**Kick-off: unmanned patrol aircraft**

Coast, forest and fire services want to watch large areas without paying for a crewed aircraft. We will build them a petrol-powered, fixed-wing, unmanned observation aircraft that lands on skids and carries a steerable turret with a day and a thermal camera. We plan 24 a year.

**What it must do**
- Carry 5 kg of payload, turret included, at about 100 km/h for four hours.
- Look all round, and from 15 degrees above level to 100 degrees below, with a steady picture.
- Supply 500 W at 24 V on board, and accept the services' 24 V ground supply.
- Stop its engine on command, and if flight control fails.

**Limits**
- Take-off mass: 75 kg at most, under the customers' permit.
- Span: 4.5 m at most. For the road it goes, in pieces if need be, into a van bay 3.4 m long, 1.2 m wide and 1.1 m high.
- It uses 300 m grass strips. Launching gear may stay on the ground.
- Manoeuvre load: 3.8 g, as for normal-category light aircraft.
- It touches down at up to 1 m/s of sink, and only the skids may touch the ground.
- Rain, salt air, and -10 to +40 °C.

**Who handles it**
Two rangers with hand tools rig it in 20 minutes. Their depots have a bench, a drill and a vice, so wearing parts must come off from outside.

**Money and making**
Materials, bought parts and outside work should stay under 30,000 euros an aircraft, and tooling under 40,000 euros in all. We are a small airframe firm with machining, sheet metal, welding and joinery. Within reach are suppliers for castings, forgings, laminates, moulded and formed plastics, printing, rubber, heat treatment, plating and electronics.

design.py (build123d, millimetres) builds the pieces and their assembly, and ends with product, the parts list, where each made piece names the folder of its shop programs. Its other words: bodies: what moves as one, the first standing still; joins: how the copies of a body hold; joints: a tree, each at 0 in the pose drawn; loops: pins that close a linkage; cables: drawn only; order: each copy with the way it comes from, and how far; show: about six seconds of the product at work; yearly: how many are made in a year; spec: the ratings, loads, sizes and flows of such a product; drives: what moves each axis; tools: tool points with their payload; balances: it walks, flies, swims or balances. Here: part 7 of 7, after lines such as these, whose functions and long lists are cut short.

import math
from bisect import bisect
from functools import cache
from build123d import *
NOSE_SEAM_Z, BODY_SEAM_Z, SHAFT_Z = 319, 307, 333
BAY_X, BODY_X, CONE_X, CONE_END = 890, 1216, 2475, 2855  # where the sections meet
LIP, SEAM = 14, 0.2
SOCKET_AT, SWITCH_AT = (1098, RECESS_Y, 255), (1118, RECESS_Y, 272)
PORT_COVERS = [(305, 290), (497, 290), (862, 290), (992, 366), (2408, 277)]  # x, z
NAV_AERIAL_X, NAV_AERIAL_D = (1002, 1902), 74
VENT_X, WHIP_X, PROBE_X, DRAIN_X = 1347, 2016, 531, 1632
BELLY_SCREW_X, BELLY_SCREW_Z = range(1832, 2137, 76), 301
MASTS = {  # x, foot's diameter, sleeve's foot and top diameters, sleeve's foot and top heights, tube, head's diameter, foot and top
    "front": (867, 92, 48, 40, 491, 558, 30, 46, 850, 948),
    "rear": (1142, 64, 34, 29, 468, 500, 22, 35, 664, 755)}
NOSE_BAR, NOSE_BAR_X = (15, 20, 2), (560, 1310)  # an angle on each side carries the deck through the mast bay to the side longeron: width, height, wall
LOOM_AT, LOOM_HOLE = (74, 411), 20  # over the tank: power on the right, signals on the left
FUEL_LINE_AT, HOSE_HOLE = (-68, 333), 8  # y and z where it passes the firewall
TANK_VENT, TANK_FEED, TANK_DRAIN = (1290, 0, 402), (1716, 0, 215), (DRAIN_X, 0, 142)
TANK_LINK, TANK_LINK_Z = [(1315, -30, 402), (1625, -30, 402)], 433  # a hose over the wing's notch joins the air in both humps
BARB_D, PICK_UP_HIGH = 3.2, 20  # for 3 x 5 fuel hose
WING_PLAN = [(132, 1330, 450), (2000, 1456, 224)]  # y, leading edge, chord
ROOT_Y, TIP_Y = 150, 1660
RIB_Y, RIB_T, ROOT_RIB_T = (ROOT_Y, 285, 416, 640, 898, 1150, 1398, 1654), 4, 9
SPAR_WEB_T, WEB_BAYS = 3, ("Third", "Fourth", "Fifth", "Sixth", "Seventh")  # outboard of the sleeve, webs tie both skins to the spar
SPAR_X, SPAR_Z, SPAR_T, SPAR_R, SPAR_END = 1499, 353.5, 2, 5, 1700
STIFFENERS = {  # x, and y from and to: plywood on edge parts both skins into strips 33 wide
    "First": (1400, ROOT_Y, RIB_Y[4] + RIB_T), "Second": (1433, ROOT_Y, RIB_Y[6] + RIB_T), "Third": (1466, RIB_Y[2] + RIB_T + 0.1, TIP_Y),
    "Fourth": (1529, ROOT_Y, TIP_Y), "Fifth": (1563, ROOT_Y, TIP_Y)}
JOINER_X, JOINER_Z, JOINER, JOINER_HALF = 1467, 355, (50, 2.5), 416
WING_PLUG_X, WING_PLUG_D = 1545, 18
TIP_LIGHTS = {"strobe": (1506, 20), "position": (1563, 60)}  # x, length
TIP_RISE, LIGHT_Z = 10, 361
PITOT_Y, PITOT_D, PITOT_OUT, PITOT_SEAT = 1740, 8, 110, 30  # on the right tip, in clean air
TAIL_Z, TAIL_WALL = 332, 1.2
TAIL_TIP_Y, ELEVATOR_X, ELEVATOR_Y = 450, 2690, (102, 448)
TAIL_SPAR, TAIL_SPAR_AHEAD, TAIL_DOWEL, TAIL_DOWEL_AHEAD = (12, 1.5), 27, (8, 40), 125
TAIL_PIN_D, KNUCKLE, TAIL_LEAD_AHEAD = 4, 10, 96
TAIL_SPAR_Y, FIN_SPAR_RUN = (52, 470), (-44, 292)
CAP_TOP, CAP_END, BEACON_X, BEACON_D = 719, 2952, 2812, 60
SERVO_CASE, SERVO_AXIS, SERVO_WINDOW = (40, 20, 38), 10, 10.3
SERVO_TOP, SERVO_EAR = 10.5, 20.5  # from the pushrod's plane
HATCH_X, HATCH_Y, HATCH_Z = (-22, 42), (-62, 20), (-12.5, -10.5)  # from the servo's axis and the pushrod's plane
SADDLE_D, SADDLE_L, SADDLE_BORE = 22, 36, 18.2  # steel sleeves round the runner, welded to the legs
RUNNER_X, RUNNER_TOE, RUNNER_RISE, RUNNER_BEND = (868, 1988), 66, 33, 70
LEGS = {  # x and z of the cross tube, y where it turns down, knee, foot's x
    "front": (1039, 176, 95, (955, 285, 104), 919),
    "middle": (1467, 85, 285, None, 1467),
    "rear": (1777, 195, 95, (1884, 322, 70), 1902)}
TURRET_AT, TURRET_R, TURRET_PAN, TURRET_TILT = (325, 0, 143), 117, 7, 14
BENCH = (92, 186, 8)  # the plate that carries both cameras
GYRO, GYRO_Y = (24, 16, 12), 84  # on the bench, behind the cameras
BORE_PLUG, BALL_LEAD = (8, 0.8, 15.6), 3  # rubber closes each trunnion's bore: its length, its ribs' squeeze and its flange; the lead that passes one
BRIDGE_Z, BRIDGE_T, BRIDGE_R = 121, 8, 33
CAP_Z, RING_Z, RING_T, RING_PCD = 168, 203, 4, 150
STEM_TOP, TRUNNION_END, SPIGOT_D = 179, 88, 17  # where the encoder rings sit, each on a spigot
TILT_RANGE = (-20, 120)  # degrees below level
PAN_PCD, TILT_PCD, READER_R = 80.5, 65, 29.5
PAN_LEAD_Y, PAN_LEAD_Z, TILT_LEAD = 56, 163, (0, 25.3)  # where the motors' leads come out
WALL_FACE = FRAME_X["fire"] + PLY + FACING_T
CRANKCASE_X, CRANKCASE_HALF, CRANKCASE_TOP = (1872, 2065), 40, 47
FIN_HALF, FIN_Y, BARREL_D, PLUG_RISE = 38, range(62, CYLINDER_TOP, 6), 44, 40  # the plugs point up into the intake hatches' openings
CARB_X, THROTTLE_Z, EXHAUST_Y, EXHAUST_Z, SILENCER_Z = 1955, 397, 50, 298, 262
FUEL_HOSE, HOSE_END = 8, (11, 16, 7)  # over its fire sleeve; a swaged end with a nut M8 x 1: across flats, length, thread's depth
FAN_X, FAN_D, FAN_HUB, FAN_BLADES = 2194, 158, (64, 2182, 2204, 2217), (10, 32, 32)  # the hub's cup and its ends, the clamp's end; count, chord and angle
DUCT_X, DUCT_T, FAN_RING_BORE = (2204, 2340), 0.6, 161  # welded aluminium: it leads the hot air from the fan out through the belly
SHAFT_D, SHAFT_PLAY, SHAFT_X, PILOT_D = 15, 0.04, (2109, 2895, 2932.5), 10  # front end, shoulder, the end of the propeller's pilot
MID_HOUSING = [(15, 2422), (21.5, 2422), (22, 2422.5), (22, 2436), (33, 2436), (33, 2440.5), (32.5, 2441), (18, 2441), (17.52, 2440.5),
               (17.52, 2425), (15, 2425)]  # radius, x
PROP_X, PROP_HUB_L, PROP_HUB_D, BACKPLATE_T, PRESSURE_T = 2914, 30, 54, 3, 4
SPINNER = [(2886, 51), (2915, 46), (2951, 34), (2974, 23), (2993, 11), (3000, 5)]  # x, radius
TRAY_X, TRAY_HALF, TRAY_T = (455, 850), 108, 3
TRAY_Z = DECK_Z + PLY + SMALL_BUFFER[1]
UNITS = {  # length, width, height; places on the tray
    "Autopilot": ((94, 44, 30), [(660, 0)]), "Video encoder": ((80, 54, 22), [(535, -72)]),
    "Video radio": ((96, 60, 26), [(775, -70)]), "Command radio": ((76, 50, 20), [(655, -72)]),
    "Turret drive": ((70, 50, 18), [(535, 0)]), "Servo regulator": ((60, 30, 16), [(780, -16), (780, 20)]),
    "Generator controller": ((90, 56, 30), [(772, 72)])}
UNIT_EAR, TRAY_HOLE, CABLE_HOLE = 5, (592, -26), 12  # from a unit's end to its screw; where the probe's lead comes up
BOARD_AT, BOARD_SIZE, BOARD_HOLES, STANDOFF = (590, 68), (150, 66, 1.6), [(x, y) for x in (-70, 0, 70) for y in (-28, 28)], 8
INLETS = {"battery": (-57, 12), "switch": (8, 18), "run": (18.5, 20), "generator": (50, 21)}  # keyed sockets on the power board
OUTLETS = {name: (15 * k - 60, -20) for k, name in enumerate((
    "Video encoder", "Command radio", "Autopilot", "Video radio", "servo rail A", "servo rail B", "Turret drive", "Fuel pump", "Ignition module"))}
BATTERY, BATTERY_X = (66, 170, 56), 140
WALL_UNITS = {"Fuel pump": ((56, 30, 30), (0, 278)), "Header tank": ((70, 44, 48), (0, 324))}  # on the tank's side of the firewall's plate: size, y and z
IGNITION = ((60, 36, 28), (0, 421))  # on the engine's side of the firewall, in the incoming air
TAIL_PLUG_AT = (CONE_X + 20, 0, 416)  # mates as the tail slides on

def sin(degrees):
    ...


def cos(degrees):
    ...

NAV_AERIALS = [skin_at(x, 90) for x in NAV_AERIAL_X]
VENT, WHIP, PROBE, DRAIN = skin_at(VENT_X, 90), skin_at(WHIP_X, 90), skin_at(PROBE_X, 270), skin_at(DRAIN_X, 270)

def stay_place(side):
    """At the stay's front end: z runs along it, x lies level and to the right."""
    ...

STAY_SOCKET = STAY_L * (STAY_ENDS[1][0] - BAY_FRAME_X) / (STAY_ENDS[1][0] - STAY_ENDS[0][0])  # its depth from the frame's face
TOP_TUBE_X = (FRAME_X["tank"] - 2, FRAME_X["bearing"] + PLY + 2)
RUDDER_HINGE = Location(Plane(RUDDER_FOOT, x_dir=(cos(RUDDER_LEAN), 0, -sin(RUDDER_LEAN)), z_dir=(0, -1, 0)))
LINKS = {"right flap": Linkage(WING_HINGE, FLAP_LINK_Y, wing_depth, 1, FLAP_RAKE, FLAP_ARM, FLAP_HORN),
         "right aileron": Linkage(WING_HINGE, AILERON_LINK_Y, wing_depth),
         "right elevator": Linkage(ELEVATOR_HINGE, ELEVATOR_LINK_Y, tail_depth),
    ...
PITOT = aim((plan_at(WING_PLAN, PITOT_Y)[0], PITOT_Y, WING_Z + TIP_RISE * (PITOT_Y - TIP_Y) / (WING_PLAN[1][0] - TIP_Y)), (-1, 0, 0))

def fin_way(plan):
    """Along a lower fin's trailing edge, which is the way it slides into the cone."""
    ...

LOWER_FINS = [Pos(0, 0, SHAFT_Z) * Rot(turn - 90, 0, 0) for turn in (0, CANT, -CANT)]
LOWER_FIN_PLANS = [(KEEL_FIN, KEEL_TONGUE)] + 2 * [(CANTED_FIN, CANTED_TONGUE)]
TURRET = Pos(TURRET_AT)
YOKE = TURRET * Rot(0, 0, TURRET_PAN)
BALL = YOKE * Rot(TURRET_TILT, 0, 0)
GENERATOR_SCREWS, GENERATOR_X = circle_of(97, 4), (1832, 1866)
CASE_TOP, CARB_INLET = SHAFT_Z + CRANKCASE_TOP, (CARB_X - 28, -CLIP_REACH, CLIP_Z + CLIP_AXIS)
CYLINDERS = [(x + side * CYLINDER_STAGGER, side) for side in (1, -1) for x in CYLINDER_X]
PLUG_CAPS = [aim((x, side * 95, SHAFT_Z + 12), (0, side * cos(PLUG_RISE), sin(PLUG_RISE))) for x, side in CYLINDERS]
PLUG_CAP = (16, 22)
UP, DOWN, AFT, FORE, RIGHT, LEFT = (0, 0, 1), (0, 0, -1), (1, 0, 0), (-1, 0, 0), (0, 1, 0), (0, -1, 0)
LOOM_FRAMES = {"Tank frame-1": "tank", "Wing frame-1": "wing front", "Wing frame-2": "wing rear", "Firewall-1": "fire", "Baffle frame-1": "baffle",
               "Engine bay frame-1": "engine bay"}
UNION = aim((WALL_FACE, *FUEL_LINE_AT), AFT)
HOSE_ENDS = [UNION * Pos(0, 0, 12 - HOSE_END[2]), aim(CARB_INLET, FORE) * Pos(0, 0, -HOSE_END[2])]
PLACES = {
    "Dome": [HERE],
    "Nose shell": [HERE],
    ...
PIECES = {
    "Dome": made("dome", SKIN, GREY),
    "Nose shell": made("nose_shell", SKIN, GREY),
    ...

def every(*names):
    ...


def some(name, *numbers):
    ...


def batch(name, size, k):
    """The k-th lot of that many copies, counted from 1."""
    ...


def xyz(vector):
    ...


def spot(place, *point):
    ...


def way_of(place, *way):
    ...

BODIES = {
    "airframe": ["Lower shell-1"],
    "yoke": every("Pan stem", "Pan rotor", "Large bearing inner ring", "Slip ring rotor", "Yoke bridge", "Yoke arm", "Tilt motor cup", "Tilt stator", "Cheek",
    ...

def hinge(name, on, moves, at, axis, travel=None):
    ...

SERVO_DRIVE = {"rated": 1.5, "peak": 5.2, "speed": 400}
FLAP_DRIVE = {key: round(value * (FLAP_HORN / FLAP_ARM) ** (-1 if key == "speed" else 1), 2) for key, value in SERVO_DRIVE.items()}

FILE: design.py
JOINTS = [hinge("pan", "airframe", "yoke", TURRET_AT, UP),
          hinge("tilt", "yoke", "ball", TURRET_AT, way_of(YOKE, 1, 0, 0), [end - TURRET_TILT for end in TILT_RANGE]),
          hinge("propeller", "airframe", "shaft line", (PROP_X, 0, SHAFT_Z), FORE),
          hinge("throttle", "airframe", "butterfly", (CARB_X, 0, THROTTLE_Z), AFT, [0, 75])]
DRIVES = [{"joint": "pan", "by": ["Pan stator-1", "Pan rotor-1"], "rated": 0.75, "peak": 2.1, "speed": 120},
          {"joint": "tilt", "by": ["Tilt stator-1", "Tilt rotor-1"], "rated": 0.5, "peak": 1.4, "speed": 120},
          {"joint": "propeller", "by": ["Engine-1", "Crankshaft-1"], "rated": 9, "peak": 10, "speed": 7500 * 6},
          {"joint": "throttle", "by": [f"Servo-{len(LINKS) + 1}", "Servo spline-1"], **SERVO_DRIVE}]
CONTROLS = {  # the surface's pieces, its travel (trailing edge down is positive), the servo's hatch
    "right flap": (["Right inner flap-1", "Right outer flap-1", "Surface dowel-1"], [0, 35], "Right servo hatch-1"),
    "right aileron": (["Right inner aileron-1", "Right outer aileron-1", "Surface dowel-2"], [-20, 20], "Right servo hatch-2"),
    "right elevator": (["Right elevator-1"], [-25, 25], "Right servo hatch-3"),
    "rudder": (["Rudder-1"], [-25, 25], "Right servo hatch-4"),
    "left flap": (["Left inner flap-1", "Left outer flap-1", "Surface dowel-3"], [0, 35], "Left servo hatch-1"),
    "left aileron": (["Left inner aileron-1", "Left outer aileron-1", "Surface dowel-4"], [-20, 20], "Left servo hatch-2"),
    "left elevator": (["Left elevator-1"], [-25, 25], "Left servo hatch-3")}
LINK_NUMBER = {name: k + 1 for k, name in enumerate(LINKS)}
LOOPS = []
for name, k in LINK_NUMBER.items():
    link, (surface, travel, _) = LINKS[name], CONTROLS[name]
    axis = way_of(link.hinge, 0, 1, 0)
    BODIES[f"{name} arm"] = [f"Servo arm-{k}", f"Arm screw-{k}", f"Rod end ball-{2 * k - 1}"]
    BODIES[f"{name} rod"] = [f"Pushrod-{k}"] + batch("Rod end", 2, k) + batch("Jam nut", 2, k)
    BODIES[f"{name} surface"] = surface + [f"Horn screw-{k}", f"Horn nut-{k}", f"Rod end ball-{2 * k}"]
    JOINTS += [hinge(name, "airframe", f"{name} surface", link.hinge.position, axis, travel),
               hinge(f"{name} servo", "airframe", f"{name} arm", link.arm.position, axis),
               hinge(f"{name} rod end", f"{name} arm", f"{name} rod", link.pins[0].position, axis)]
    LOOPS.append({"between": [f"{name} rod", f"{name} surface"], "at": xyz(link.pins[1].position), "axis": xyz(axis)})
    DRIVES.append({"joint": name, "by": [f"Servo-{k}", f"Servo arm-{k}"], **(FLAP_DRIVE if name.endswith("flap") else SERVO_DRIVE)})


# ---------------------------------------------------------------- joins: the airframe is bonded with epoxy
def joined(how, base, *others):
    return [[other, base, how] for lot in others for other in ([lot] if isinstance(lot, str) else lot)]


def glued(base, *others):
    return joined("glue", base, *others)


def pressed(base, *others):
    return joined("press", base, *others)


SILLS = every("Bow sill", "Right front sill", "Left front sill", "Right rear sill", "Left rear sill")
NOSE_FRAMES = every("Front nose frame", "Middle nose frame", "Rear nose frame")
FULL_FRAMES = every("Tank frame", "Firewall", "Engine bay frame", "Bearing frame")
NOSE_BARS = every("Right nose longeron", "Left nose longeron")
BILGE_TRAYS = every("Front bilge tray", "Rear bilge tray")
RIBS = [f"{name} rib" for name in ("Root", "Second", "Third", "Fourth", "Fifth", "Sixth", "Seventh", "Tip")]
WEBS = [f"{name} web" for name in WEB_BAYS]
DOME_INSERT_SEATS = [SILLS[k] for k in (0, 0, 1, 2, 1, 2, 3, 4)] + 2 * ["Mast bay-1"]
PORT_SEATS = [("Nose shell-1" if x < BAY_X else "Mast bay-1" if x < BODY_X else "Lower shell-1") for x, _ in PORT_COVERS for _ in "RL"]
# Pressed bearing rings sit on seats of their nominal size, with retaining compound; screws in metal without a lock nut get thread locker
# The exit duct is TIG welded, and bedded in frame and coaming with silicone for 200 C
# Legs and saddles are TIG welded in a jig, then hardened as one; the shoes' rivets lock each runner in its saddles. The drain's boss is spin-welded
# The hatches shed rain by their ledges and the dome by its lip; their gaskets, and the sealant in the bushes of firewall and tank frame, are left off
JOINS = [
    *glued("Lower shell-1", FULL_FRAMES, every("Tank cradle", "Mast bay", "Tail joint ring", "Middle hard point", "Rear hard point", "Side longeron",
                                               "Upper shell", "Right front fairing", "Left front fairing", "Right rear fairing", "Left rear fairing")),
    *glued("Upper shell-1", FULL_FRAMES, every("Wing frame", "Baffle frame", "Mast bay", "Tail joint ring", "Right intake frame", "Left intake frame", "Filler plate", "Vent seat",
                                               "Stub aerial", "Right front fairing", "Left front fairing", "Right rear fairing", "Left rear fairing"), "Navigation aerial-2"),
    *[join for frame in FULL_FRAMES[:3] + every("Tank cradle") for join in glued(frame, every("Side longeron"))],
    *[join for frame in FULL_FRAMES + every("Wing frame", "Baffle frame") for join in glued(frame, every("Top longeron"))],
    *[join for k in (1, 2) for join in glued(f"Wing frame-{k}", f"Tank cradle-{k}", f"Saddle pad-{k}", every("Sleeve bearer")) + glued(f"Tank cradle-{k}", f"Cradle pad-{k}")],
    *[join for k in (1, 2) for join in pressed(f"Side longeron-{k}", every("Belly nut")[k - 1::2], batch("Splice stud", 3, k))],
    *[join for k, bar in enumerate(NOSE_BARS, 1) for join in glued(bar, f"Side longeron-{k}", every("Tank frame", "Mast bay", "Deck"))],
    *[join for stay, rear_sill in zip(every("Nose stay"), SILLS[3:]) for join in glued(stay, rear_sill, "Mast bay-1")],
    *glued("Body sleeve-1", every("Sleeve bearer", "Right front fairing", "Left front fairing")),
    *pressed("Tank-1", every("Tank fitting", "Filler plug", "Filler seal")), *joined("weld", "Tank-1", "Drain bush-1"), ["Fuel pick-up-1", "Tank-1", "rests"],
    *joined("tie", "Tank-1", every("Tank strap")), *glued("Vent seat-1", "Tank vent-1"), *[[f"Hose bush-{k}", f"Wing frame-{k}", "press"] for k in (1, 2)],
    *[join for k, tray in enumerate(BILGE_TRAYS, 1) for join in glued(tray, "Lower shell-1", f"Tank cradle-{k}", batch("Saddle pad", 2, k + 1))],
    *[join for k, frame in enumerate(LOOM_FRAMES, 1) for join in pressed(frame, batch("Loom bush", 2, k))],
    *glued("Firewall-1", "Firewall facing-1"),
    *glued("Cooling shroud-1", every("Front shroud seal", "Rear shroud seal", "Side shroud seal")), *glued("Tail joint ring-1", "Tail socket-1"), *glued("Tail cone-1", "Tail plug-1"),
    *glued("Mast bay-1", "Nose shell-1", SILLS[3:], "Navigation aerial-1"),
    *glued("Nose shell-1", SILLS, NOSE_FRAMES, "Turret well-1", "Air temperature probe-1"), *glued("Right wing tip-1", "Air data probe-1"),
    *glued("Deck-1", SILLS, NOSE_FRAMES, "Turret well-1", "Battery cradle-1", "Deck seal-1"),
    *glued("Dome-1", "Mast backing plate-1"),
    *glued("Front mast-1", "Front mast foot-1", "Front mast aerial-1"), *glued("Rear mast-1", "Rear mast foot-1", "Rear mast aerial-1"),
    *[[cover, seat, "glue"] for cover, seat in zip(every("Port cover"), PORT_SEATS)],
    *[[insert, seat, "press"] for insert, seat in zip(every("Dome insert"), DOME_INSERT_SEATS)],
    *pressed("Tail joint ring-1", every("Cone insert")), *pressed("Tail cone-1", every("Tail ring insert")), *pressed("Battery cradle-1", every("Strap insert")),
    *glued("Wing joiner-1", every("Joiner plug")),
    *[join for k in range(6) for base in (f"Skid shoe-{k + 1}", f"Runner-{k // 3 + 1}") for join in joined("stake", base, batch("Shoe rivet", 2, k + 1))],
    *[[bar, seat, "glue"] for bar, seat in zip(every("Nut bar"), every("Mast bay", "Middle hard point", "Rear hard point"))],
    *[join for k, name in enumerate(LEGS, 1) for join in glued(f"{name.capitalize()} skid post-1", batch("Skid pad", 2, k))],
    *[join for k, name in enumerate(LEGS, 1) for join in joined("weld", f"{name.capitalize()} cross tube-1", batch("Saddle", 2, k))],
    *glued("Tail cone-1", every("Tail spar", "Fin spar", "Tail dowel", "Right tailplane", "Left tailplane", "Fin", "Keel fin", "Canted fin")),
    *glued("Fin-1", "Fin spar-1", "Tail dowel-3"), *glued("Fin cap-1", "Fin aerial-1"),
    *pressed("Tail ring-1", some("Shaft bearing outer ring", 2, 3)), *pressed("Propeller shaft-1", some("Shaft bearing inner ring", 1, 4)),
    *joined("weld", "Duct front-1", every("Fan ring", "Duct back", "Duct cover")), *joined("weld", "Duct back-1", "Duct cover-1"),
    *glued("Engine bay frame-1", "Fan ring-1"), *glued("Exit coaming-1", "Lower shell-1", "Duct cover-1"), *pressed("Engine bay frame-1", every("Spider nut")),
    *[join for shell in ("Lower shell-1", "Upper shell-1") for join in glued(shell, every("Right seam strap", "Left seam strap"))], *pressed("Belly hatch-1", "Tailpipe boot-1"),
    *joined("clamp", "Crankshaft-1", "Coupling-1"), *joined("clamp", "Propeller shaft-1", "Coupling hub-1", "Fan-1"), *pressed("Butterfly-1", "Servo spline-1"),
    *glued("Pan housing-1", "Pan stator-1", "Large bearing outer ring-1"), *glued("Pan cap-1", "Small bearing outer ring-3"),
    *glued("Pan stem-1", "Pan rotor-1", "Slip ring rotor-1"), *pressed("Pan stem-1", "Large bearing inner ring-1", "Small bearing inner ring-3"),
    *pressed("Avionics tray-1", "Cable bush-1"), *pressed("Turret ring-1", "Cable bush-2"), *pressed("Yoke arm-1", "Lead bush-1"),
    *glued("Tilt motor cup-1", "Tilt stator-1"), *glued("Trunnion-1", "Tilt rotor-1"), *glued("Front ball shell-1", every("Day window", "Thermal window", "Ball gasket")),
    *pressed("Camera bench-1", every("Trunnion dowel")), *pressed("Trunnion-1", "Ball vent-1"), *pressed("Trunnion-2", "Lead seal-1", every("Stop pin")),
    *pressed("Yoke arm-2", "Stop post-1"), *glued("Stop post-1", "Stop buffer-1")]
for k, side in ((1, "Right"), (2, "Left")):
    ribs, skins = [f"{name}-{k}" for name in RIBS], [f"{side} upper skin-1", f"{side} lower skin-1"]
    saddles = every(f"{side} inner saddle", f"{side} outer saddle")
    JOINS += [
        *[join for member in [f"Main spar-{k}", f"Rear spar-{k}"] + skins for join in glued(member, ribs)],
        *glued(f"{side} nose strip-1", skins, ribs), *[join for web in WEBS for join in glued(f"{web}-{k}", f"Main spar-{k}", skins)],
        *glued(f"Rear spar-{k}", skins, batch("Hinge bracket", 4, k), f"Pod tail-{k}"),
        *glued(f"Main spar-{k}", batch("Spar cap", 2, k)), *[join for saddle in saddles for join in glued(saddle, f"Main spar-{k}", f"Wing sleeve-{k}", skins)],
        *[join for name, (_, y0, y1) in STIFFENERS.items() for join in glued(f"{name} stiffener-{k}", skins, [rib for rib, y in zip(ribs, RIB_Y) if y0 <= y < y1])],
        *glued(f"Wing sleeve-{k}", ribs[:3]), *glued(ribs[0], f"Wing pin-{k}", f"Wing plug-{k}"), *glued(f"{side} front fairing-1", f"Wing socket-{k}"),
        *glued(ribs[2], f"Servo frame-{2 * k - 1}"), *glued(ribs[5], f"Servo frame-{2 * k}"),
        *glued(skins[1], f"Pod nose-{k}", f"Outer fairing-{k}"), *glued(f"Pod nose-{k}", f"Pod tail-{k}"),
        *glued(f"{side} wing tip-1", ribs[-1], f"Main spar-{k}", f"Strobe light-{k}", f"Position light-{k}"),
        *[join for name in ("flap", "aileron") for join in glued(CONTROLS[f"{side.lower()} {name}"][0][0], CONTROLS[f"{side.lower()} {name}"][0][1:])],
        *glued(f"{side} tailplane-1", f"Tail spar-{k}", f"Tail dowel-{k}"),
        *glued(f"Runner-{k}", f"Runner cap-{k}", f"Toe cap-{k}", every("Saddle")[k - 1::2]),
        *glued(f"Yoke arm-{k}", f"Small bearing outer ring-{k}"), *pressed(f"Yoke arm-{k}", batch("Bridge dowel", 2, k)), *pressed(f"Trunnion-{k}", f"Small bearing inner ring-{k}")]


# ---------------------------------------------------------------- order of assembly
def put(lot, way=None, travel=60):
    step = {"put": [lot] if isinstance(lot, str) else lot}
    return step if way is None else {**step, "from": xyz(Vector(way).normalized()), "travel": travel}


def each(name, numbers=None, travel=25):
    """One step a copy, each from the side that its own z points to."""
    return [put(f"{name}-{k}", way_of(PLACES[name][k - 1], 0, 0, 1), travel) for k in numbers or range(1, len(PLACES[name]) + 1)]


def group(name, steps, way, travel):
    return [{"group": name, "steps": steps}, put(f"@{name}", way, travel)]


def bearing(kind, k):
    return [f"{kind} bearing outer ring-{k}", f"{kind} bearing inner ring-{k}"]


def linkage_steps(name):
    link, k = LINKS[name], LINK_NUMBER[name]
    side, out, length = way_of(link.bay, 0, link.hand, 0), way_of(link.bay, 0, 0, -1), way_of(link.rod, 0, 0, 1)
    ends = [put(lot, length * way, 15) for n, way in ((2 * k - 1, 1), (2 * k, -1)) for lot in (f"Jam nut-{n}", [f"Rod end-{n}", f"Rod end ball-{n}"])]
    return [*group(f"{name} servo", [put(CONTROLS[name][2]), put([f"Servo-{k}", f"Servo arm-{k}"], -out, 55), put(batch("Servo screw", 4, k), side, 11)], out, 45),
            put(batch("Hatch screw", 4, k), out, 15), *group(f"{name} pushrod", [put(f"Pushrod-{k}"), *ends], out, 40),
            put([f"Arm screw-{k}", f"Horn screw-{k}"], side, 20), put(f"Horn nut-{k}", -side, 10)]

def wing_steps(k, side):
    out = Vector(RIGHT) * (3 - 2 * k)
    steps = [put(f"Main spar-{k}"), put(batch("Spar cap", 2, k), AFT, 25), *[put(f"{name}-{k}", out, SPAR_END + 5 - y) for name, y in zip(RIBS, RIB_Y)],
             put(every(f"{side} inner saddle", f"{side} outer saddle"), FORE, 30), put(f"Wing sleeve-{k}", -out, 280),
             put([f"Wing pin-{k}", f"Wing plug-{k}"], -out, 25), put(f"Rear spar-{k}", AFT, 20),
             put(batch("Hinge bracket", 4, k), AFT, 20), put(batch("Servo frame", 2, k), DOWN, 40),
             put([f"{web}-{k}" for web in WEBS], FORE, 20), put([f"{name} stiffener-{k}" for name in STIFFENERS], UP, 70),
             put(f"{side} nose strip-1", FORE, 20), put(f"{side} lower skin-1", DOWN, 60), put(f"{side} upper skin-1", UP, 70),
             put([f"Pod nose-{k}", f"Outer fairing-{k}"], DOWN, 50), put(f"Pod tail-{k}", AFT, 50)]
    for name in (f"{side.lower()} flap", f"{side.lower()} aileron"):
        inner, outer, dowel = CONTROLS[name][0]
        steps += group(name, [put(inner), put(dowel, out, 15), put(outer, out, 15)], AFT, 130)
    steps += [put(f"Hinge tube-{k}", -out, TIP_Y - ROOT_Y), put(f"{side} wing tip-1", out, 50), put([f"Strobe light-{k}", f"Position light-{k}"], out, 20),
              *linkage_steps(f"{side.lower()} flap"), *linkage_steps(f"{side.lower()} aileron")]
    return group(f"{side.lower()} wing", steps, out, JOINER_HALF - ROOT_Y + 10)


def tail_steps():
    up_fin = way_of(RUDDER_HINGE, 0, 1, 0)
    steps = [put("Tail cone-1"), put(every("Tail ring insert"), AFT, 12), put("Tail plug-1", FORE, 40)]
    for k, side in ((1, "Right"), (2, "Left")):
        out = Vector(RIGHT) * (3 - 2 * k)
        steps += [put([f"Tail spar-{k}", f"Tail dowel-{k}"], out, 60),
                  *group(f"{side.lower()} tailplane", [put(f"{side} tailplane-1"), put(f"{side} elevator-1", AFT, 90), put(f"Elevator pin-{k}", out, 360),
                                                       *linkage_steps(f"{side.lower()} elevator")], out, 410), put(f"Tailplane tip-{k}", out, 30)]
    fin = [put("Fin-1"), put("Rudder-1", way_of(RUDDER_HINGE, 1, 0, 0), 110), put("Rudder pin-1", up_fin, 290), *linkage_steps("rudder")]
    return steps + [put(["Fin spar-1", "Tail dowel-3"], up_fin, 60), *group("fin", fin, up_fin, 380), put("Fin cap-1", up_fin, 30), put("Fin aerial-1", UP, 20),
                    *each("Tip screw", travel=45),
                    *[put(name, way_of(place, *fin_way(plan)), 80) for name, place, (plan, _) in zip(every("Keel fin", "Canted fin"), LOWER_FINS, LOWER_FIN_PLANS)]]


def skid_steps():
    steps = []
    for k, name in enumerate(LEGS):
        title = name.capitalize()
        steps += [put(f"{title} skid post-1", DOWN, 30), put(every(f"{title} skid bolt"), DOWN, 60), put(batch("Skid pad", 2, k + 1), DOWN, 30),
                  *group(f"{name} legs", [put(f"{title} cross tube-1"), put(batch("Saddle", 2, k + 1), AFT, SADDLE_L)], DOWN, 30),
                  put(batch("Skid nut", 2, k + 1), DOWN, 20), put(batch("Fork screw", 2, k + 1), AFT, 45)]
    return steps + [put(every("Runner"), FORE, RUNNER_X[1] - RUNNER_X[0]), *each("Runner cap"), *each("Toe cap", travel=35), put(every("Skid shoe"), DOWN, 10),
                    put(every("Shoe rivet"), DOWN, 10)]


def engine_steps():
    servo = [put("Throttle bracket-1"), put([f"Servo-{len(LINKS) + 1}", "Servo spline-1"], FORE, 40), put(every("Throttle servo screw"), FORE, 12),
             put(every("Throttle servo nut"), AFT, 10)]
    shroud = [put("Cooling shroud-1"), put("Front shroud seal-1", FORE, 10), put("Rear shroud seal-1", AFT, 10), put(every("Side shroud seal"), DOWN, 10)]
    flywheel = [put("Coupling-1"), put("Flywheel-1", FORE, 35), put(every("Flywheel screw"), FORE, 15)]
    return [put(every("Engine", "Crankshaft", "Carburettor", "Butterfly")), *group("throttle servo", servo, AFT, 90), put(every("Bracket screw"), UP, 15),
            put(every("Generator stator", "Generator rotor"), FORE, 50), put(every("Generator screw", "Rotor screw"), FORE, 50), put("Engine plate-1", FORE, 20),
            put(every("Engine screw"), FORE, 25), *group("shroud", shroud, AFT, 230), put(every("Shroud screw"), DOWN, 12), put("Silencer-1", DOWN, 40),
            put("Engine steady-1", AFT, 45), put(every("Crankcase screw"), AFT, 15), put("Key-1", RIGHT, 10), *group("flywheel", flywheel, AFT, 35),
            put("Hose end-2", FORE, 10), put("Hose clip-1", UP, 15), put("Clip screw-1", UP, 15)]


def shaft_steps():
    """From the shaft, which comes in from behind, to the spinner."""
    mid = [put("Mid bearing housing-1"), put(bearing("Shaft", 1), AFT, 20)]
    tail = [put("Tail ring-1"), put(bearing("Shaft", 2), AFT, 55), put(bearing("Shaft", 3), AFT, 45), put("Bearing retainer-1", AFT, 30), put(every("Retainer screw"), AFT, 35)]
    behind = SHAFT_X[2] - MID_HOUSING[0][1] + 10
    front = [put("Bearing spider-1"), put("Mid bearing housing-2", FORE, 20), put(bearing("Shaft", 4), FORE, 20), put("Bearing retainer-3", FORE, 10),
             put(every("Front housing screw"), FORE, 20), put(batch("Housing nut", 3, 2), AFT, 12)]
    return [put("Propeller shaft-1", AFT, SHAFT_X[2] - SHAFT_X[0]), *group("mid bearing", mid, AFT, behind), put("Bearing retainer-2", AFT, behind),
            put(every("Housing screw"), AFT, 25), put(batch("Housing nut", 3, 1), FORE, 12), {"put": ["Key-3"], "path": [[0, 10, 0], [-200, 10, 0]]},
            put("Fan-1", FORE, FAN_HUB[3] - SHAFT_X[0] + 1),
            *group("front bearing", front, FORE, 65), put(every("Spider screw"), FORE, 15), put("Key-2", RIGHT, 10),
            put("Coupling hub-1", FORE, 30), put("Circlip-1", AFT, 100), *group("tail", tail_steps(), AFT, behind), *each("Cone screw"),
            *group("tail bearings", tail, AFT, 100), put(every("Tail ring screw"), AFT, 40), put("Key-4", RIGHT, 10), put("Propeller hub-1", AFT, 75),
            put("Spinner backplate-1", AFT, 55), put("Propeller-1", AFT, 45), put("Pressure plate-1", AFT, 15), put(every("Propeller screw"), AFT, 50),
            put("Shaft washer-1", AFT, 10), put("Shaft screw-1", AFT, 20), put("Spinner-1", AFT, 60), *each("Spinner screw", travel=10)]


def turret_steps():
    x, y, z = (way_of(BALL, *way) for way in (AFT, RIGHT, UP))
    front = [put("Front ball shell-1"), *each("Day window"), *each("Thermal window")]
    cup = [put("Tilt motor cup-1"), put("Tilt stator-1", -x, 30)]
    motor_arm = [put("Yoke arm-1"), put(bearing("Small", 1), -x, 15), *group("tilt motor", cup, -x, 20), put(every("Cup screw", "Lead bush"), x, 22)]
    encoder_arm = [put("Yoke arm-2"), put("Stop post-1", x, 12), put("Stop buffer-1", x, 20), put(bearing("Small", 2), x, 15)]
    cap = [put("Pan cap-1"), put(bearing("Small", 3), UP, 40)]
    pan = [put("Pan housing-1"), put(bearing("Large", 1), UP, 40), put("Pan stem-1", DOWN, 55), put(["Pan stator-1", "Pan rotor-1"], UP, 40),
           *group("pan cap", cap, UP, 20), put(every("Cap screw"), UP, 45), put(["Encoder ring-1", "Encoder reader-1"], UP, 30),
           put(batch("Encoder screw", 3, 1) + batch("Reader screw", 2, 1), UP, 35), put("Slip ring bar-1", UP, 10), put(every("Bar screw"), UP, 15),
           put(["Slip ring-1", "Slip ring rotor-1"], UP, 45), put(every("Slip ring screw"), UP, 15), put("Yoke bridge-1", DOWN, 20), put(every("Stem screw"), DOWN, 20)]
    return [put("Camera bench-1"), put("Day camera-1", z, 30), put("Thermal camera-1", -z, 30), *each("Camera screw", travel=12), put("Gyro-1", z, 15), *each("Gyro screw", travel=15),
            *each("Trunnion dowel", travel=10), *group("motor trunnion", [put("Trunnion-1"), put("Ball vent-1", -x, 12)], x, 25),
            *group("encoder trunnion", [put("Trunnion-2"), put("Lead seal-1", x, 12), *each("Ball O-ring", [2], 45), *each("Stop pin", travel=12)], -x, 25),
            *each("Trunnion screw", travel=45), *each("Ball O-ring", [1], 45), put("Tilt rotor-1", x, 30),
            *group("front of the ball", front, -y, 130), put(every("Ball gasket"), y, 130), put("Rear ball shell-1", y, 130), *each("Shell screw", travel=30),
            *group("motor arm", motor_arm, x, 40), *group("encoder arm", encoder_arm, -x, 20),
            put(["Encoder ring-2", "Encoder reader-2"], -x, 15), put(batch("Encoder screw", 3, 2) + batch("Reader screw", 2, 2), -x, 18),
            put("Cheek-1", x, 30), put("Cheek-2", -x, 30), *each("Cheek screw", travel=35), put(every("Bridge dowel"), UP, 10),
            *group("pan drive", pan, UP, 20), put(every("Bridge screw"), UP, 22)]


def stay_step(k, side):
    """In from the front, sideways into the sill's groove, and along it into the mast bay's socket."""
    moves = [way_of(stay_place(side), 0, 0, -1) * (STAY_SOCKET + 2), way_of(stay_place(side), -side, 0, 0) * 40, Vector(FORE) * 190, Vector(UP) * 150]
    return {"put": [f"Nose stay-{k}"], "path": [xyz(move) for move in moves]}


def mast_steps(name, k):
    return [put(f"{name} mast foot-1", UP, 30), put(batch("Mast screw", 4, k), DOWN, 24), put(f"{name} mast-1", UP, 80), put(f"{name} mast aerial-1", UP, 30)]


DUCT = [put("Duct front-1"), put("Fan ring-1", FORE, 10), put("Duct back-1", DOWN, 10), put("Duct cover-1", AFT, DUCT_X[1] - DUCT_X[0] + 5)]
LONGERONS = [[put(f"Side longeron-{k}"), *each("Belly nut", range(k, 2 * len(BELLY_SCREW_X) + 1, 2), 8), put(batch("Splice stud", 3, k), out, 15),
              put(NOSE_BARS[k - 1], -out, 12), put(batch("Splice nut", 3, k), -out, 12)] for k, out in ((1, Vector(RIGHT)), (2, Vector(LEFT)))]
MAST_BAY = [put("Mast bay-1"), put("Nut bar-1", UP, 20), *each("Dome insert", (9, 10)), put("Ground socket-1", LEFT, 60), put("Socket nut-1", RIGHT, 18),
            put("Safety switch-1", RIGHT, 25), put("Switch nut-1", LEFT, 50), *mast_steps("Rear", 2), *each("Navigation aerial", (1,))]
CAGE = [*LONGERONS[0], put(FULL_FRAMES[:3] + every("Tank cradle"), LEFT, 20), put("Firewall facing-1", LEFT, 20), *group("left longeron", LONGERONS[1], LEFT, 20),
        put(every("Cradle pad"), UP, 190), put(every("Spider nut"), AFT, 10), *group("exit duct", DUCT, AFT, 20), put("Hood-1", UP, 30), *each("Hood screw", travel=10),
        *group("mast bay", MAST_BAY, FORE, BODY_X + LIP - NOSE_BAR_X[0] + 5)]
WALL_STEPS = [put("Firewall plate-1"), put(every(*WALL_UNITS), FORE, 20), put(every("Wall screw"), FORE, 55), put(every("Wall nut"), AFT, 15)]
DECK = [put("Deck-1"), put(every("Small buffer", "Deck seal"), UP, 20), put(every("Deck screw"), DOWN, 20), put(SILLS[0], FORE, 250),
        *[put(sill_piece, way, 30) for sill_piece, way in zip(SILLS[1:], (RIGHT, LEFT, RIGHT, LEFT))], *each("Dome insert", range(1, 9))]
TRAY = [put("Avionics tray-1"), put(every(*UNITS) + ["Cable bush-1"], UP, 20), put(every("Unit screw"), UP, 40), put(every("Standoff"), UP, 20), put("Power board-1", UP, 30),
        put(every("Board screw"), UP, 30)]
ORDER = [
    put("Lower shell-1"), put("Exit coaming-1", UP, 100), *group("cage", CAGE, UP, 220), put("Right seam strap-1", LEFT, 20), put("Left seam strap-1", RIGHT, 20),
    put(every("Bearing frame", "Middle hard point", "Rear hard point"), UP, 220),
    put(every("Nut bar")[1:], UP, 20), *skid_steps(),
    put(batch("Engine buffer", 4, 1), AFT, 20), put(some("Engine buffer", 5, 6), FORE, 20), *each("Mount washer", travel=10), *each("Mount screw", travel=18),
    put("Bulkhead union-1", AFT, 30), put("Union nut-1", FORE, 25),
    put(BILGE_TRAYS, UP, 330), put(every("Saddle pad")[2:], UP, 20),
    *group("tank", [put("Tank-1"), put("Fuel pick-up-1", UP, 320), *each("Tank fitting"), *each("Drain bush")], UP, 330),
    {"put": every("Tank strap"), "in_place": "tied"}, *each("Drain valve", travel=50), put(batch("Saddle pad", 2, 1), UP, 140),
    put(every("Wing frame"), UP, 140), put(every("Sleeve bearer"), UP, 140), put("Baffle frame-1", UP, 60),
    put(every("Loom bush", "Hose bush"), FORE, 8), put(every("Top longeron"), AFT, TOP_TUBE_X[1] - TOP_TUBE_X[0] + 10),
    *group("tail joint", [put("Tail joint ring-1"), *each("Cone insert"), put("Tail socket-1", AFT, 20)], UP, 100), *shaft_steps(),
    *group("upper shell", [put("Upper shell-1"), put("Right intake frame-1", LEFT, 30), put("Left intake frame-1", RIGHT, 30), put("Vent seat-1", DOWN, 10)], UP, 160),
    *group("firewall plate", WALL_STEPS, AFT, 60), *each("Firewall plate screw", travel=60), put("Ignition module-1", AFT, 35), *each("Ignition screw", travel=60),
    *group("engine", engine_steps(), DOWN, 230), put(every("Plate screw"), AFT, 14), put(every("Steady screw"), FORE, 14),
    {"put": ["Hose end-1"], "path": [[52, 0, 0], [0, -120, 60]]},
    put("Right intake hatch-1", RIGHT, 40), put("Left intake hatch-1", LEFT, 40), *each("Intake screw"),
    {"group": "belly hatch", "steps": [put("Belly hatch-1"), *each("Tailpipe boot", travel=10)]}, {"put": ["@belly hatch"], "path": [[0, 0, -40], [42, 0, -280]]}, *each("Belly screw"),
    put("Filler seal-1", UP, 20), put("Filler plate-1", UP, 20), put(every("Filler cap", "Filler plug"), UP, 40), *each("Tank vent"), *each("Stub aerial"),
    *each("Navigation aerial", (2,)), put("Body sleeve-1", RIGHT, 2 * ROOT_Y),
    *[put(f"{side} {end} fairing-1", way, 70) for side, way in (("Right", RIGHT), ("Left", LEFT)) for end in ("front", "rear")], *each("Wing socket"),
    *group("deck", DECK, UP, 170), put(every("Nose washer"), UP, 10), put(every("Nose bolt"), UP, 20), *each("Nose nut", travel=12), stay_step(1, 1), stay_step(2, -1),
    *group("nose shell", [put("Nose shell-1"), put(NOSE_FRAMES + ["Turret well-1"], UP, 140), *each("Air temperature probe")], DOWN, 130),
    put("Turret ring-1", UP, 30), put(every("Ring screw") + ["Cable bush-2"], UP, 20), *group("turret", turret_steps(), DOWN, 160), put(every("Turret screw"), UP, 20),
    *group("tray", TRAY, UP, 40), put(every("Tray screw"), UP, 40),
    *group("battery cradle", [put("Battery cradle-1"), put(every("Strap insert"), UP, 12)], UP, 40), put("Battery-1", UP, 65), put("Battery strap-1", UP, 15),
    put(every("Strap screw"), UP, 15), *group("dome", [put("Dome-1"), put("Mast backing plate-1", DOWN, 30), *mast_steps("Front", 1)], UP, 130),
    *each("Dome screw"), *each("Port cover"),
    *group("joiner", [put("Wing joiner-1"), put("Joiner plug-1", RIGHT, 80), put("Joiner plug-2", LEFT, 80)], RIGHT, JOINER_HALF + ROOT_Y + 10),
    *wing_steps(1, "Right"), *wing_steps(2, "Left"), *each("Air data probe", travel=40), put(every("Wing bolt"), DOWN, 30)]


# ---------------------------------------------------------------- cables and fuel lines
def lead(d, corners, finish="black rubber", on=("airframe",)):
    """Straight runs through the corners, with bends of four diameters' radius. on: the body of each corner; the last holds for the rest."""
    points, bodies = [Vector(p) for p in corners], [*on, *[on[-1]] * len(corners)]
    ways = [(q - p).normalized() for p, q in zip(points, points[1:])]
    through = [[bodies[0], xyz(points[0]), xyz(ways[0])]]
    for k, (before, after) in enumerate(zip(ways, ways[1:]), 1):
        turn = before.get_angle(after)
        room = min((points[k] - points[n]).length * (0.9 if n in (0, len(ways)) else 0.48) for n in (k - 1, k + 1))
        run = min(max(4 * d * sin(turn / 2) / cos(turn / 2), 2 * d), room)
        through += [[bodies[k], xyz(points[k] - before * run), xyz(before)], [bodies[k], xyz(points[k] + after * run), xyz(after)]]
    return {"d": d, "finish": finish, "through": through + [[bodies[len(ways)], xyz(points[-1]), xyz(ways[-1])]]}


def socket(name, pin_x=0, pin_y=0, copy=0):
    (_, _, high), places = UNITS[name]
    return Vector(places[copy][0] + pin_x, places[copy][1] + pin_y, TRAY_Z + TRAY_T + high)


def board_socket(name):
    x, y = {**INLETS, **OUTLETS}[name]
    return Vector(BOARD_AT[0] + x, BOARD_AT[1] + y, TRAY_Z + TRAY_T + STANDOFF + BOARD_SIZE[2])


def wall_socket(name, y):
    (_, _, high), (_, z) = WALL_UNITS[name]
    return Vector(WALL_FACE - high, y, z)


PLUG_Z = {name: z for name, (_, (_, z)) in WALL_UNITS.items()}


def rising(point, z):
    return [point, (point.X, point.Y, z)]


def hop(d, start, end, z, finish="black rubber"):
    return lead(d, rising(start, z) + rising(end, z)[::-1], finish)


def loom(start, side, dy, dz, end_x):
    """From the tray aft through the mast bay and the frames; dy and dz: its place in the bundle."""
    y, z = LOOM_AT
    inside = [(x, side * (y - 24) + dy, z - 9 + dz) for x in (BAY_X - 20, BODY_X - 70)]
    return rising(start, z - 9 + dz) + inside + [(x, side * y + dy, z + dz) for x in (BODY_X - 2, end_x)]


def from_tail_plug(dy, dz):
    """The cone's leads stay outside the shaft's guard."""
    return [Vector(TAIL_PLUG_AT) + (x, dy, dz) for x in (SEAM + 16, 36)]


def to_servo(link):
    return [spot(link.bay, HATCH_X[0] + 8, link.hand * y, 5.5) for y in (HATCH_Y[0] - 16, HATCH_Y[0] + 8)] + [spot(link.bay, -SERVO_AXIS, link.hand * -43, 5.5)]


def wing_leads(side, flap, aileron):
    def run(dx, dz, y):
        return [(WING_PLUG_X + dx, side * v, JOINER_Z + dz) for v in (ROOT_Y + 16, y)]
    strobe, position = (x for x, _ in TIP_LIGHTS.values())
    tip, case_end = side * (WING_PLAN[1][0] - 14), -SERVO_TOP - SERVO_CASE[2]
    return [lead(5, loom(socket("Autopilot", 28, side * 2.5), side, side * 5.5, 0, 1516)
                 + [(WING_PLUG_X, side * 107, 393), (WING_PLUG_X, side * 109, JOINER_Z), (WING_PLUG_X, side * (ROOT_Y - 12.2), JOINER_Z)]),
            lead(3, run(-3, -2, RIB_Y[2] + 4) + [spot(flap.bay, -4, side * case_end, 8)]),
            lead(3, run(3, -2, RIB_Y[5] + 4) + [spot(aileron.bay, 0, side * case_end, 7)]),
            lead(3, run(1.5, 3, 1760) + [(position + 2, tip - side * 40, LIGHT_Z), (position + 2, tip, LIGHT_Z)]),
            lead(2, [(x, tip - side * back, LIGHT_Z) for x, back in ((position - 2, 0), (position - 2, 24), (strobe, 24), (strobe, 0))]),
            *[lead(3, run(-3.5, 2, PITOT_Y - 40) + [(WING_PLUG_X - 3.5, PITOT_Y, PITOT.position.Z), spot(PITOT, 0, 0, -PITOT_SEAT)])] * (side > 0)]


def down_the_yoke(side):
    """From the slip ring through stem and bridge, and down the window of one arm."""
    y = side * 1.8
    return [spot(YOKE, side * x, y, z) for x, z in ((-2.5, RING_Z + RING_T - 38), (-2.5, BRIDGE_Z + 1.8), (74, BRIDGE_Z + 1.8), (74, 104), (86, 84), (86, 62))]


def ignition_socket(y):
    return Vector(WALL_FACE + IGNITION[0][2], y, IGNITION[1][1])


def to_ignition(start, side, dy, dz):
    end = ignition_socket(side * 6)
    return loom(start, side, dy, dz, 1818) + [(1846, side * 58, 430), (1862, end.Y, 426), (1842, end.Y, end.Z), end]


def plug_leads():
    for k, (cap, (x, side)) in enumerate(zip(PLUG_CAPS, CYLINDERS)):
        start, y = ignition_socket(side * (17.5, 12)[k % 2]), side * (98, 88)[k % 2]
        end = spot(cap, 0, 0, PLUG_CAP[1] - 2) + Vector(0, -side * sin(PLUG_RISE), cos(PLUG_RISE)) * PLUG_CAP[0] / 2
        yield lead(4, [start, start + (22 + 8 * (k % 2), 0, 0), (1872 + 8 * (k % 2), side * 40, 399), (1896, y, 388), (x - 20, y, 388), (x, side * 101, 386), end], RED)


RED, FUEL, SLEEVED = "#b02020 rubber", "#d8c050 rubber", "#c8501e rubber"
HOSE_FROM, HOSE_TO = (spot(place, 0, 0, HOSE_END[1]) for place in HOSE_ENDS)
FEED, PUMP_Z, HEADER_Z = Vector(TANK_FEED) + (14, 0, 0), PLUG_Z["Fuel pump"], PLUG_Z["Header tank"]
CABLES = [
    lead(6, [(BATTERY_X + BATTERY[0] / 2, 60, 375), (230, 60, 375), (420, 89, 395), *rising(board_socket("battery"), 395)[::-1]], RED),
    hop(6, socket("Generator controller", -20), board_socket("generator"), 412, RED),
    lead(6, [Vector(SOCKET_AT) + (0, 16, 0), (SOCKET_AT[0], -20, SOCKET_AT[2]), (930, 60, 385), (860, 84, 420), *rising(socket("Generator controller"), 420)[::-1]], RED),
    lead(3, [Vector(SWITCH_AT) + (0, 19, 0), (SWITCH_AT[0], -20, SWITCH_AT[2]), (930, 50, 392), (860, 76, 426), *rising(board_socket("switch"), 426)[::-1]]),
    *[hop(4, board_socket(name), socket(name, -21), 396 + 5 * k, RED) for k, name in enumerate(("Turret drive", "Video encoder", "Command radio", "Video radio"))],
    hop(3, board_socket("Autopilot"), socket("Autopilot", -28), 394, RED),
    *[cable for k, rail in enumerate("AB") for cable in (hop(4, board_socket(f"servo rail {rail}"), socket("Servo regulator", -14, 0, k), 416 + 5 * k, RED),
                                                        hop(5, socket("Servo regulator", 14, 0, k), socket("Autopilot", -21, 5 * k - 2.5), 426 + 6 * k, RED))],
    hop(3, socket("Video encoder", 20), socket("Video radio"), 392), hop(3, socket("Command radio", -7), socket("Autopilot", -14, -2.5), 394),
    hop(3, socket("Autopilot", -14, 2.5), socket("Turret drive", 20), 398), hop(2, socket("Autopilot", -7, -2.5), board_socket("run"), 404),
    lead(7, loom(socket("Generator controller", 20), 1, -3.5, -3, 1815) + [(1850, 52, 400), (1850, 30, 384), (GENERATOR_X[1] - 4, 20, 378)], RED),
    lead(3, to_ignition(board_socket("Ignition module"), 1, 1.5, 5.5), RED),
    lead(2, to_ignition(socket("Autopilot", 14, -2.5), -1, -2.5, -5)),  # the engine's speed
    *[lead(2, loom(board_socket("Fuel pump") + (2.5 * way, 0, 0), 1, -3 + 1.1 * way, 5.5, 1700)
           + [(1728, 71 + 1.1 * way, 412), (1728, 60 + way, PUMP_Z), (1745, 14 + 2 * way, PUMP_Z), wall_socket("Fuel pump", 14 + 2 * way)], finish)
      for way, finish in ((1, RED), (-1, "black rubber"))],
    *plug_leads(),
    lead(2, [ignition_socket(0), (CRANKCASE_X[0] - 1, 0, IGNITION[1][1]), (CRANKCASE_X[0] - 1, 0, SHAFT_Z + 55)]),  # the crank's pickup
    lead(2, loom(socket("Autopilot", -7, 2.5), -1, -2, 4.5, 1830) + [(1868, -80, 400), (1888, -75, 382), (1921, -75, 382), (1921, -75, SHAFT_Z + FIN_HALF)]),  # head temperature
    *wing_leads(1, LINKS["right flap"], LINKS["right aileron"]), *wing_leads(-1, LINKS["left flap"], LINKS["left aileron"]),
    lead(5, loom(socket("Autopilot", 21), -1, 4.5, -1.5, 2346) + [(2376, -50, 397), (2408, 0, 410), Vector(TAIL_PLUG_AT) - (40, 0, 0), Vector(TAIL_PLUG_AT) - (12, 0, 0)]),
    *[lead(3, from_tail_plug(4 * link.hand, 0) + [(ELEVATOR_X - TAIL_LEAD_AHEAD, link.hand * y, TAIL_Z) for y in (40, 200)] + to_servo(link))
      for link in (LINKS["right elevator"], LINKS["left elevator"])],
    lead(3, from_tail_plug(0, 4) + [spot(RUDDER_HINGE, -TAIL_LEAD_AHEAD, y, 0) for y in (-90, 25)] + to_servo(LINKS["rudder"])),
    lead(3, from_tail_plug(0, -4) + [(2580, 0, 360)] + [spot(RUDDER_HINGE, -TAIL_SPAR_AHEAD, y, 0) for y in (-74, FIN_SPAR_RUN[1] + 7)]
         + [(BEACON_X + 4, 0, CAP_TOP - 9)]),
    lead(3, loom(socket("Autopilot", 7, -2.5), -1, 0.5, -4.5, 1960) + [(2018, -66, 406), (2018, -32, 404), (2018, -SERVO_AXIS, 402)]),
    lead(3, loom(socket("Autopilot", 7, 2.5), -1, 4.9, 3.3, 1830) + [(1868, -64, 427), (NAV_AERIAL_X[1], -34, 427), (NAV_AERIAL_X[1], 0, 424), spot(NAV_AERIALS[1], 0, 0, -10)]),
    lead(3, loom(socket("Command radio", 21), -1, 1.5, 2.9, 1950) + [(1985, -48, 404), (WHIP_X, -22, 420), (WHIP_X, 0, 422), spot(WHIP, 0, 0, -8)]),
    lead(3, rising(socket("Autopilot", 0, 2.5), 408) + [(NAV_AERIAL_X[0], 0, 408), spot(NAV_AERIALS[0], 0, 0, -10)]),
    *[lead(5, rising(socket(radio, 7), z) + [(MASTS[name][0], 0, z), (MASTS[name][0], 0, MASTS[name][8] - 20)])
      for name, radio, z in (("front", "Video radio", 414), ("rear", "Command radio", 398))],
    lead(4, [spot(PROBE, 0, 0, -8), (PROBE_X, 0, 250), (*TRAY_HOLE, 310), (*TRAY_HOLE, 404), *rising(socket("Autopilot", 0, -2.5), 404)[::-1]]),
    lead(3, [spot(TURRET, 0, y, z) for y, z in ((33, PAN_LEAD_Z), (PAN_LEAD_Y, PAN_LEAD_Z), (PAN_LEAD_Y, 235))] + rising(socket("Turret drive", -14), 385)[::-1], RED),
    hop(3, spot(TURRET, 0, READER_R, STEM_TOP + 7), socket("Turret drive", -7), 390),
    *[hop(4, spot(TURRET, 0, y, RING_Z + RING_T + 5), socket(name, 7), z) for y, name, z in ((2.5, "Turret drive", 396), (-2.5, "Video encoder", 400))],
    lead(3, down_the_yoke(1) + [spot(YOKE, x, 0, z) for x, z in ((103, 46), (103, TILT_LEAD[1]), (77.5, TILT_LEAD[1]))], RED, ["yoke"]),
    lead(BALL_LEAD, down_the_yoke(-1) + [spot(YOKE, x, 0, z) for x, z in ((-102, 45), (-107, 0))] + [spot(BALL, *p) for p in ((-35, 0, 0), (-35, 0, 22), (-27, 0, 22))],
         on=8 * ["yoke"] + ["ball"]),
    lead(2, [spot(YOKE, x, y, z) for x, y, z in ((-1, -5, 169), (-1, -5, 136), (-1, 1.8, 123), (-71, 1.8, 123), (-71, 4, 104), (-86, 4, 82), (-86, 4, 60), (-95, 4, 48),
                                                 (-95, 0, READER_R + 4.5))], on=["yoke"]),
    lead(3, [spot(BALL, 0, y, z) for y, z in ((55, 24), (70, 24), (70, -24), (52, -24))], on=["ball"]),
    lead(2, [spot(BALL, *p) for p in ((0, GYRO_Y, BENCH[2] / 2 + GYRO[2]), (0, GYRO_Y, 32), (-33, 66, 32), (-33, 20, 24), (-33, 0, 22))], on=["ball"]),
    lead(5, [FEED - (28, 0, 0), FEED - (70, 0, 0), *rising(spot(PLACES["Fuel pick-up"][0], 0, 0, PICK_UP_HIGH), 200)[::-1]], FUEL),
    lead(5, [FEED, FEED + (17, 0, 0), (1742, 88, 222), (1738, 88, 262), (1738, 0, 270), wall_socket("Fuel pump", 0)], FUEL),  # a loop, so that the plate comes 110 out
    lead(5, [wall_socket("Fuel pump", -14), (1726, -14, PUMP_Z), (1726, 10, HEADER_Z), wall_socket("Header tank", 10)], FUEL),
    lead(5, [wall_socket("Header tank", -14), (1732, -14, HEADER_Z), (1732, -24, 385), (1732, -84, 385), (1732, *FUEL_LINE_AT), spot(UNION, 0, 0, -24)], FUEL),  # likewise
    lead(FUEL_HOSE, [HOSE_FROM, (1850, *FUEL_LINE_AT), (1850, FUEL_LINE_AT[0], 402), (1850, *CARB_INLET[1:]), HOSE_TO], SLEEVED),
    lead(5, [point for p, way in zip(TANK_LINK, (1, -1)) for point in rising(Vector(p) + (0, 0, 14), TANK_LINK_Z)[::way]], FUEL),
    lead(5, [Vector(TANK_VENT) + (0, 0, 14), (TANK_VENT[0], 0, 430), (1318, 32, 430), (VENT_X, 0, 430), spot(VENT, 0, 0, -10)], FUEL)]  # slack, to be joined outside

product = {
    "name": "P3 ICE observation aircraft", "yearly": 24, "pieces": PIECES, "bodies": BODIES, "joins": JOINS, "joints": JOINTS, "loops": LOOPS,
    "drives": DRIVES, "tools": [{"on": "Camera bench-1", "at": list(TURRET_AT), "payload_kg": 5}], "balances": True,
    # The turret as drawn is 3.5 kg of it. Trim weights on the bearing frame balance a heavier one: 1.2 kg for each kg more.
    #   To reach them, spinner, propeller and hub come off the shaft, and then the tail with its bearings.
    # Main bus, 22 to 25 V, 20 A: from the generator's controller (500 W), and from the battery behind the master relay, each through its fuse, to the fused outlets.
    #   The ground socket feeds the generator's controller through a diode, so its pins are dead. Two of its poles are plus and two are minus.
    # Servo rails A and B, 7.4 V, 20 A each: from the two regulators to the autopilot, which drives all eight servos (5 A stalled):
    #   each wing's and the tail's through a loom and a blind-mate plug, the throttle's through a lead of its own.
    # 5 V and 12 V, 2 A: from the autopilot to the three navigation aerials, the air data and temperature probes, the head's thermometer and the tip lights.
    # Ignition, 24 V, 0.5 A: timed by the crank's pickup, with a screened lead to each plug and a tachometer lead to the autopilot.
    # Turret drive, 24 V, 7 A: pan motor and pan encoder by their own leads; tilt motor, tilt encoder, the cameras' 12 V
    #   and the gyro's 5 V and data through the slip ring. The drive closes both rate loops on the gyro, so the line of sight stands still in space.
    # The safety switch: OFF parts the battery from the bus, ON closes the master relay, ARM lets the autopilot close the relay of ignition and fuel pump.
    "cables": CABLES, "order": ORDER,

    "show": [{"move": {"throttle": 60, "propeller": 720, "right flap": 30, "left flap": 30, "pan": -97, "tilt": -20}, "seconds": 1.5},
             {"move": {"propeller": 2160, "right flap": 0, "left flap": 0, "right elevator": -22, "left elevator": -22, "pan": -20, "tilt": 30}, "seconds": 1.5},
             {"move": {"propeller": 3600, "right aileron": -18, "left aileron": 18, "rudder": 22, "right elevator": 10, "left elevator": 10, "pan": 90, "tilt": 76},
              "seconds": 1.5},
             {"move": {"throttle": 0, "propeller": 4680, "right aileron": 0, "left aileron": 0, "rudder": 0, "right elevator": 0, "left elevator": 0, "pan": 0, "tilt": 0},
              "seconds": 1.5}],
    # The mass is an estimate: 55 kg at take-off, less the fuel. Wings and tail are sized for 3.8 g at 59 kg, as drawn with fuel.
    # The skids are rated for 1 m/s of sink, which the autopilot's flare keeps to: the hardened legs give 15 mm at under 800 MPa, and the turret stays clear.
    #   A harder landing puts the turret on the ground. The skids are changed from outside.
    "spec": {"size": [SPINNER[-1][0], 2 * WING_PLAN[1][0] + 12, MASTS["front"][9]], "grams": 40000, "volts": 24, "watts": 500,
             "loads": [{"joint": "propeller", "newton_metres": 20}, *[{"joint": f"{side} flap", "newton_metres": 2.7} for side in ("right", "left")],
                       *[{"on": f"Main spar-{k}", "newtons": 900, "way": list(UP), "at": [SPAR_X, way * 930, SPAR_Z]} for k, way in ((1, 1), (2, -1))]]}}
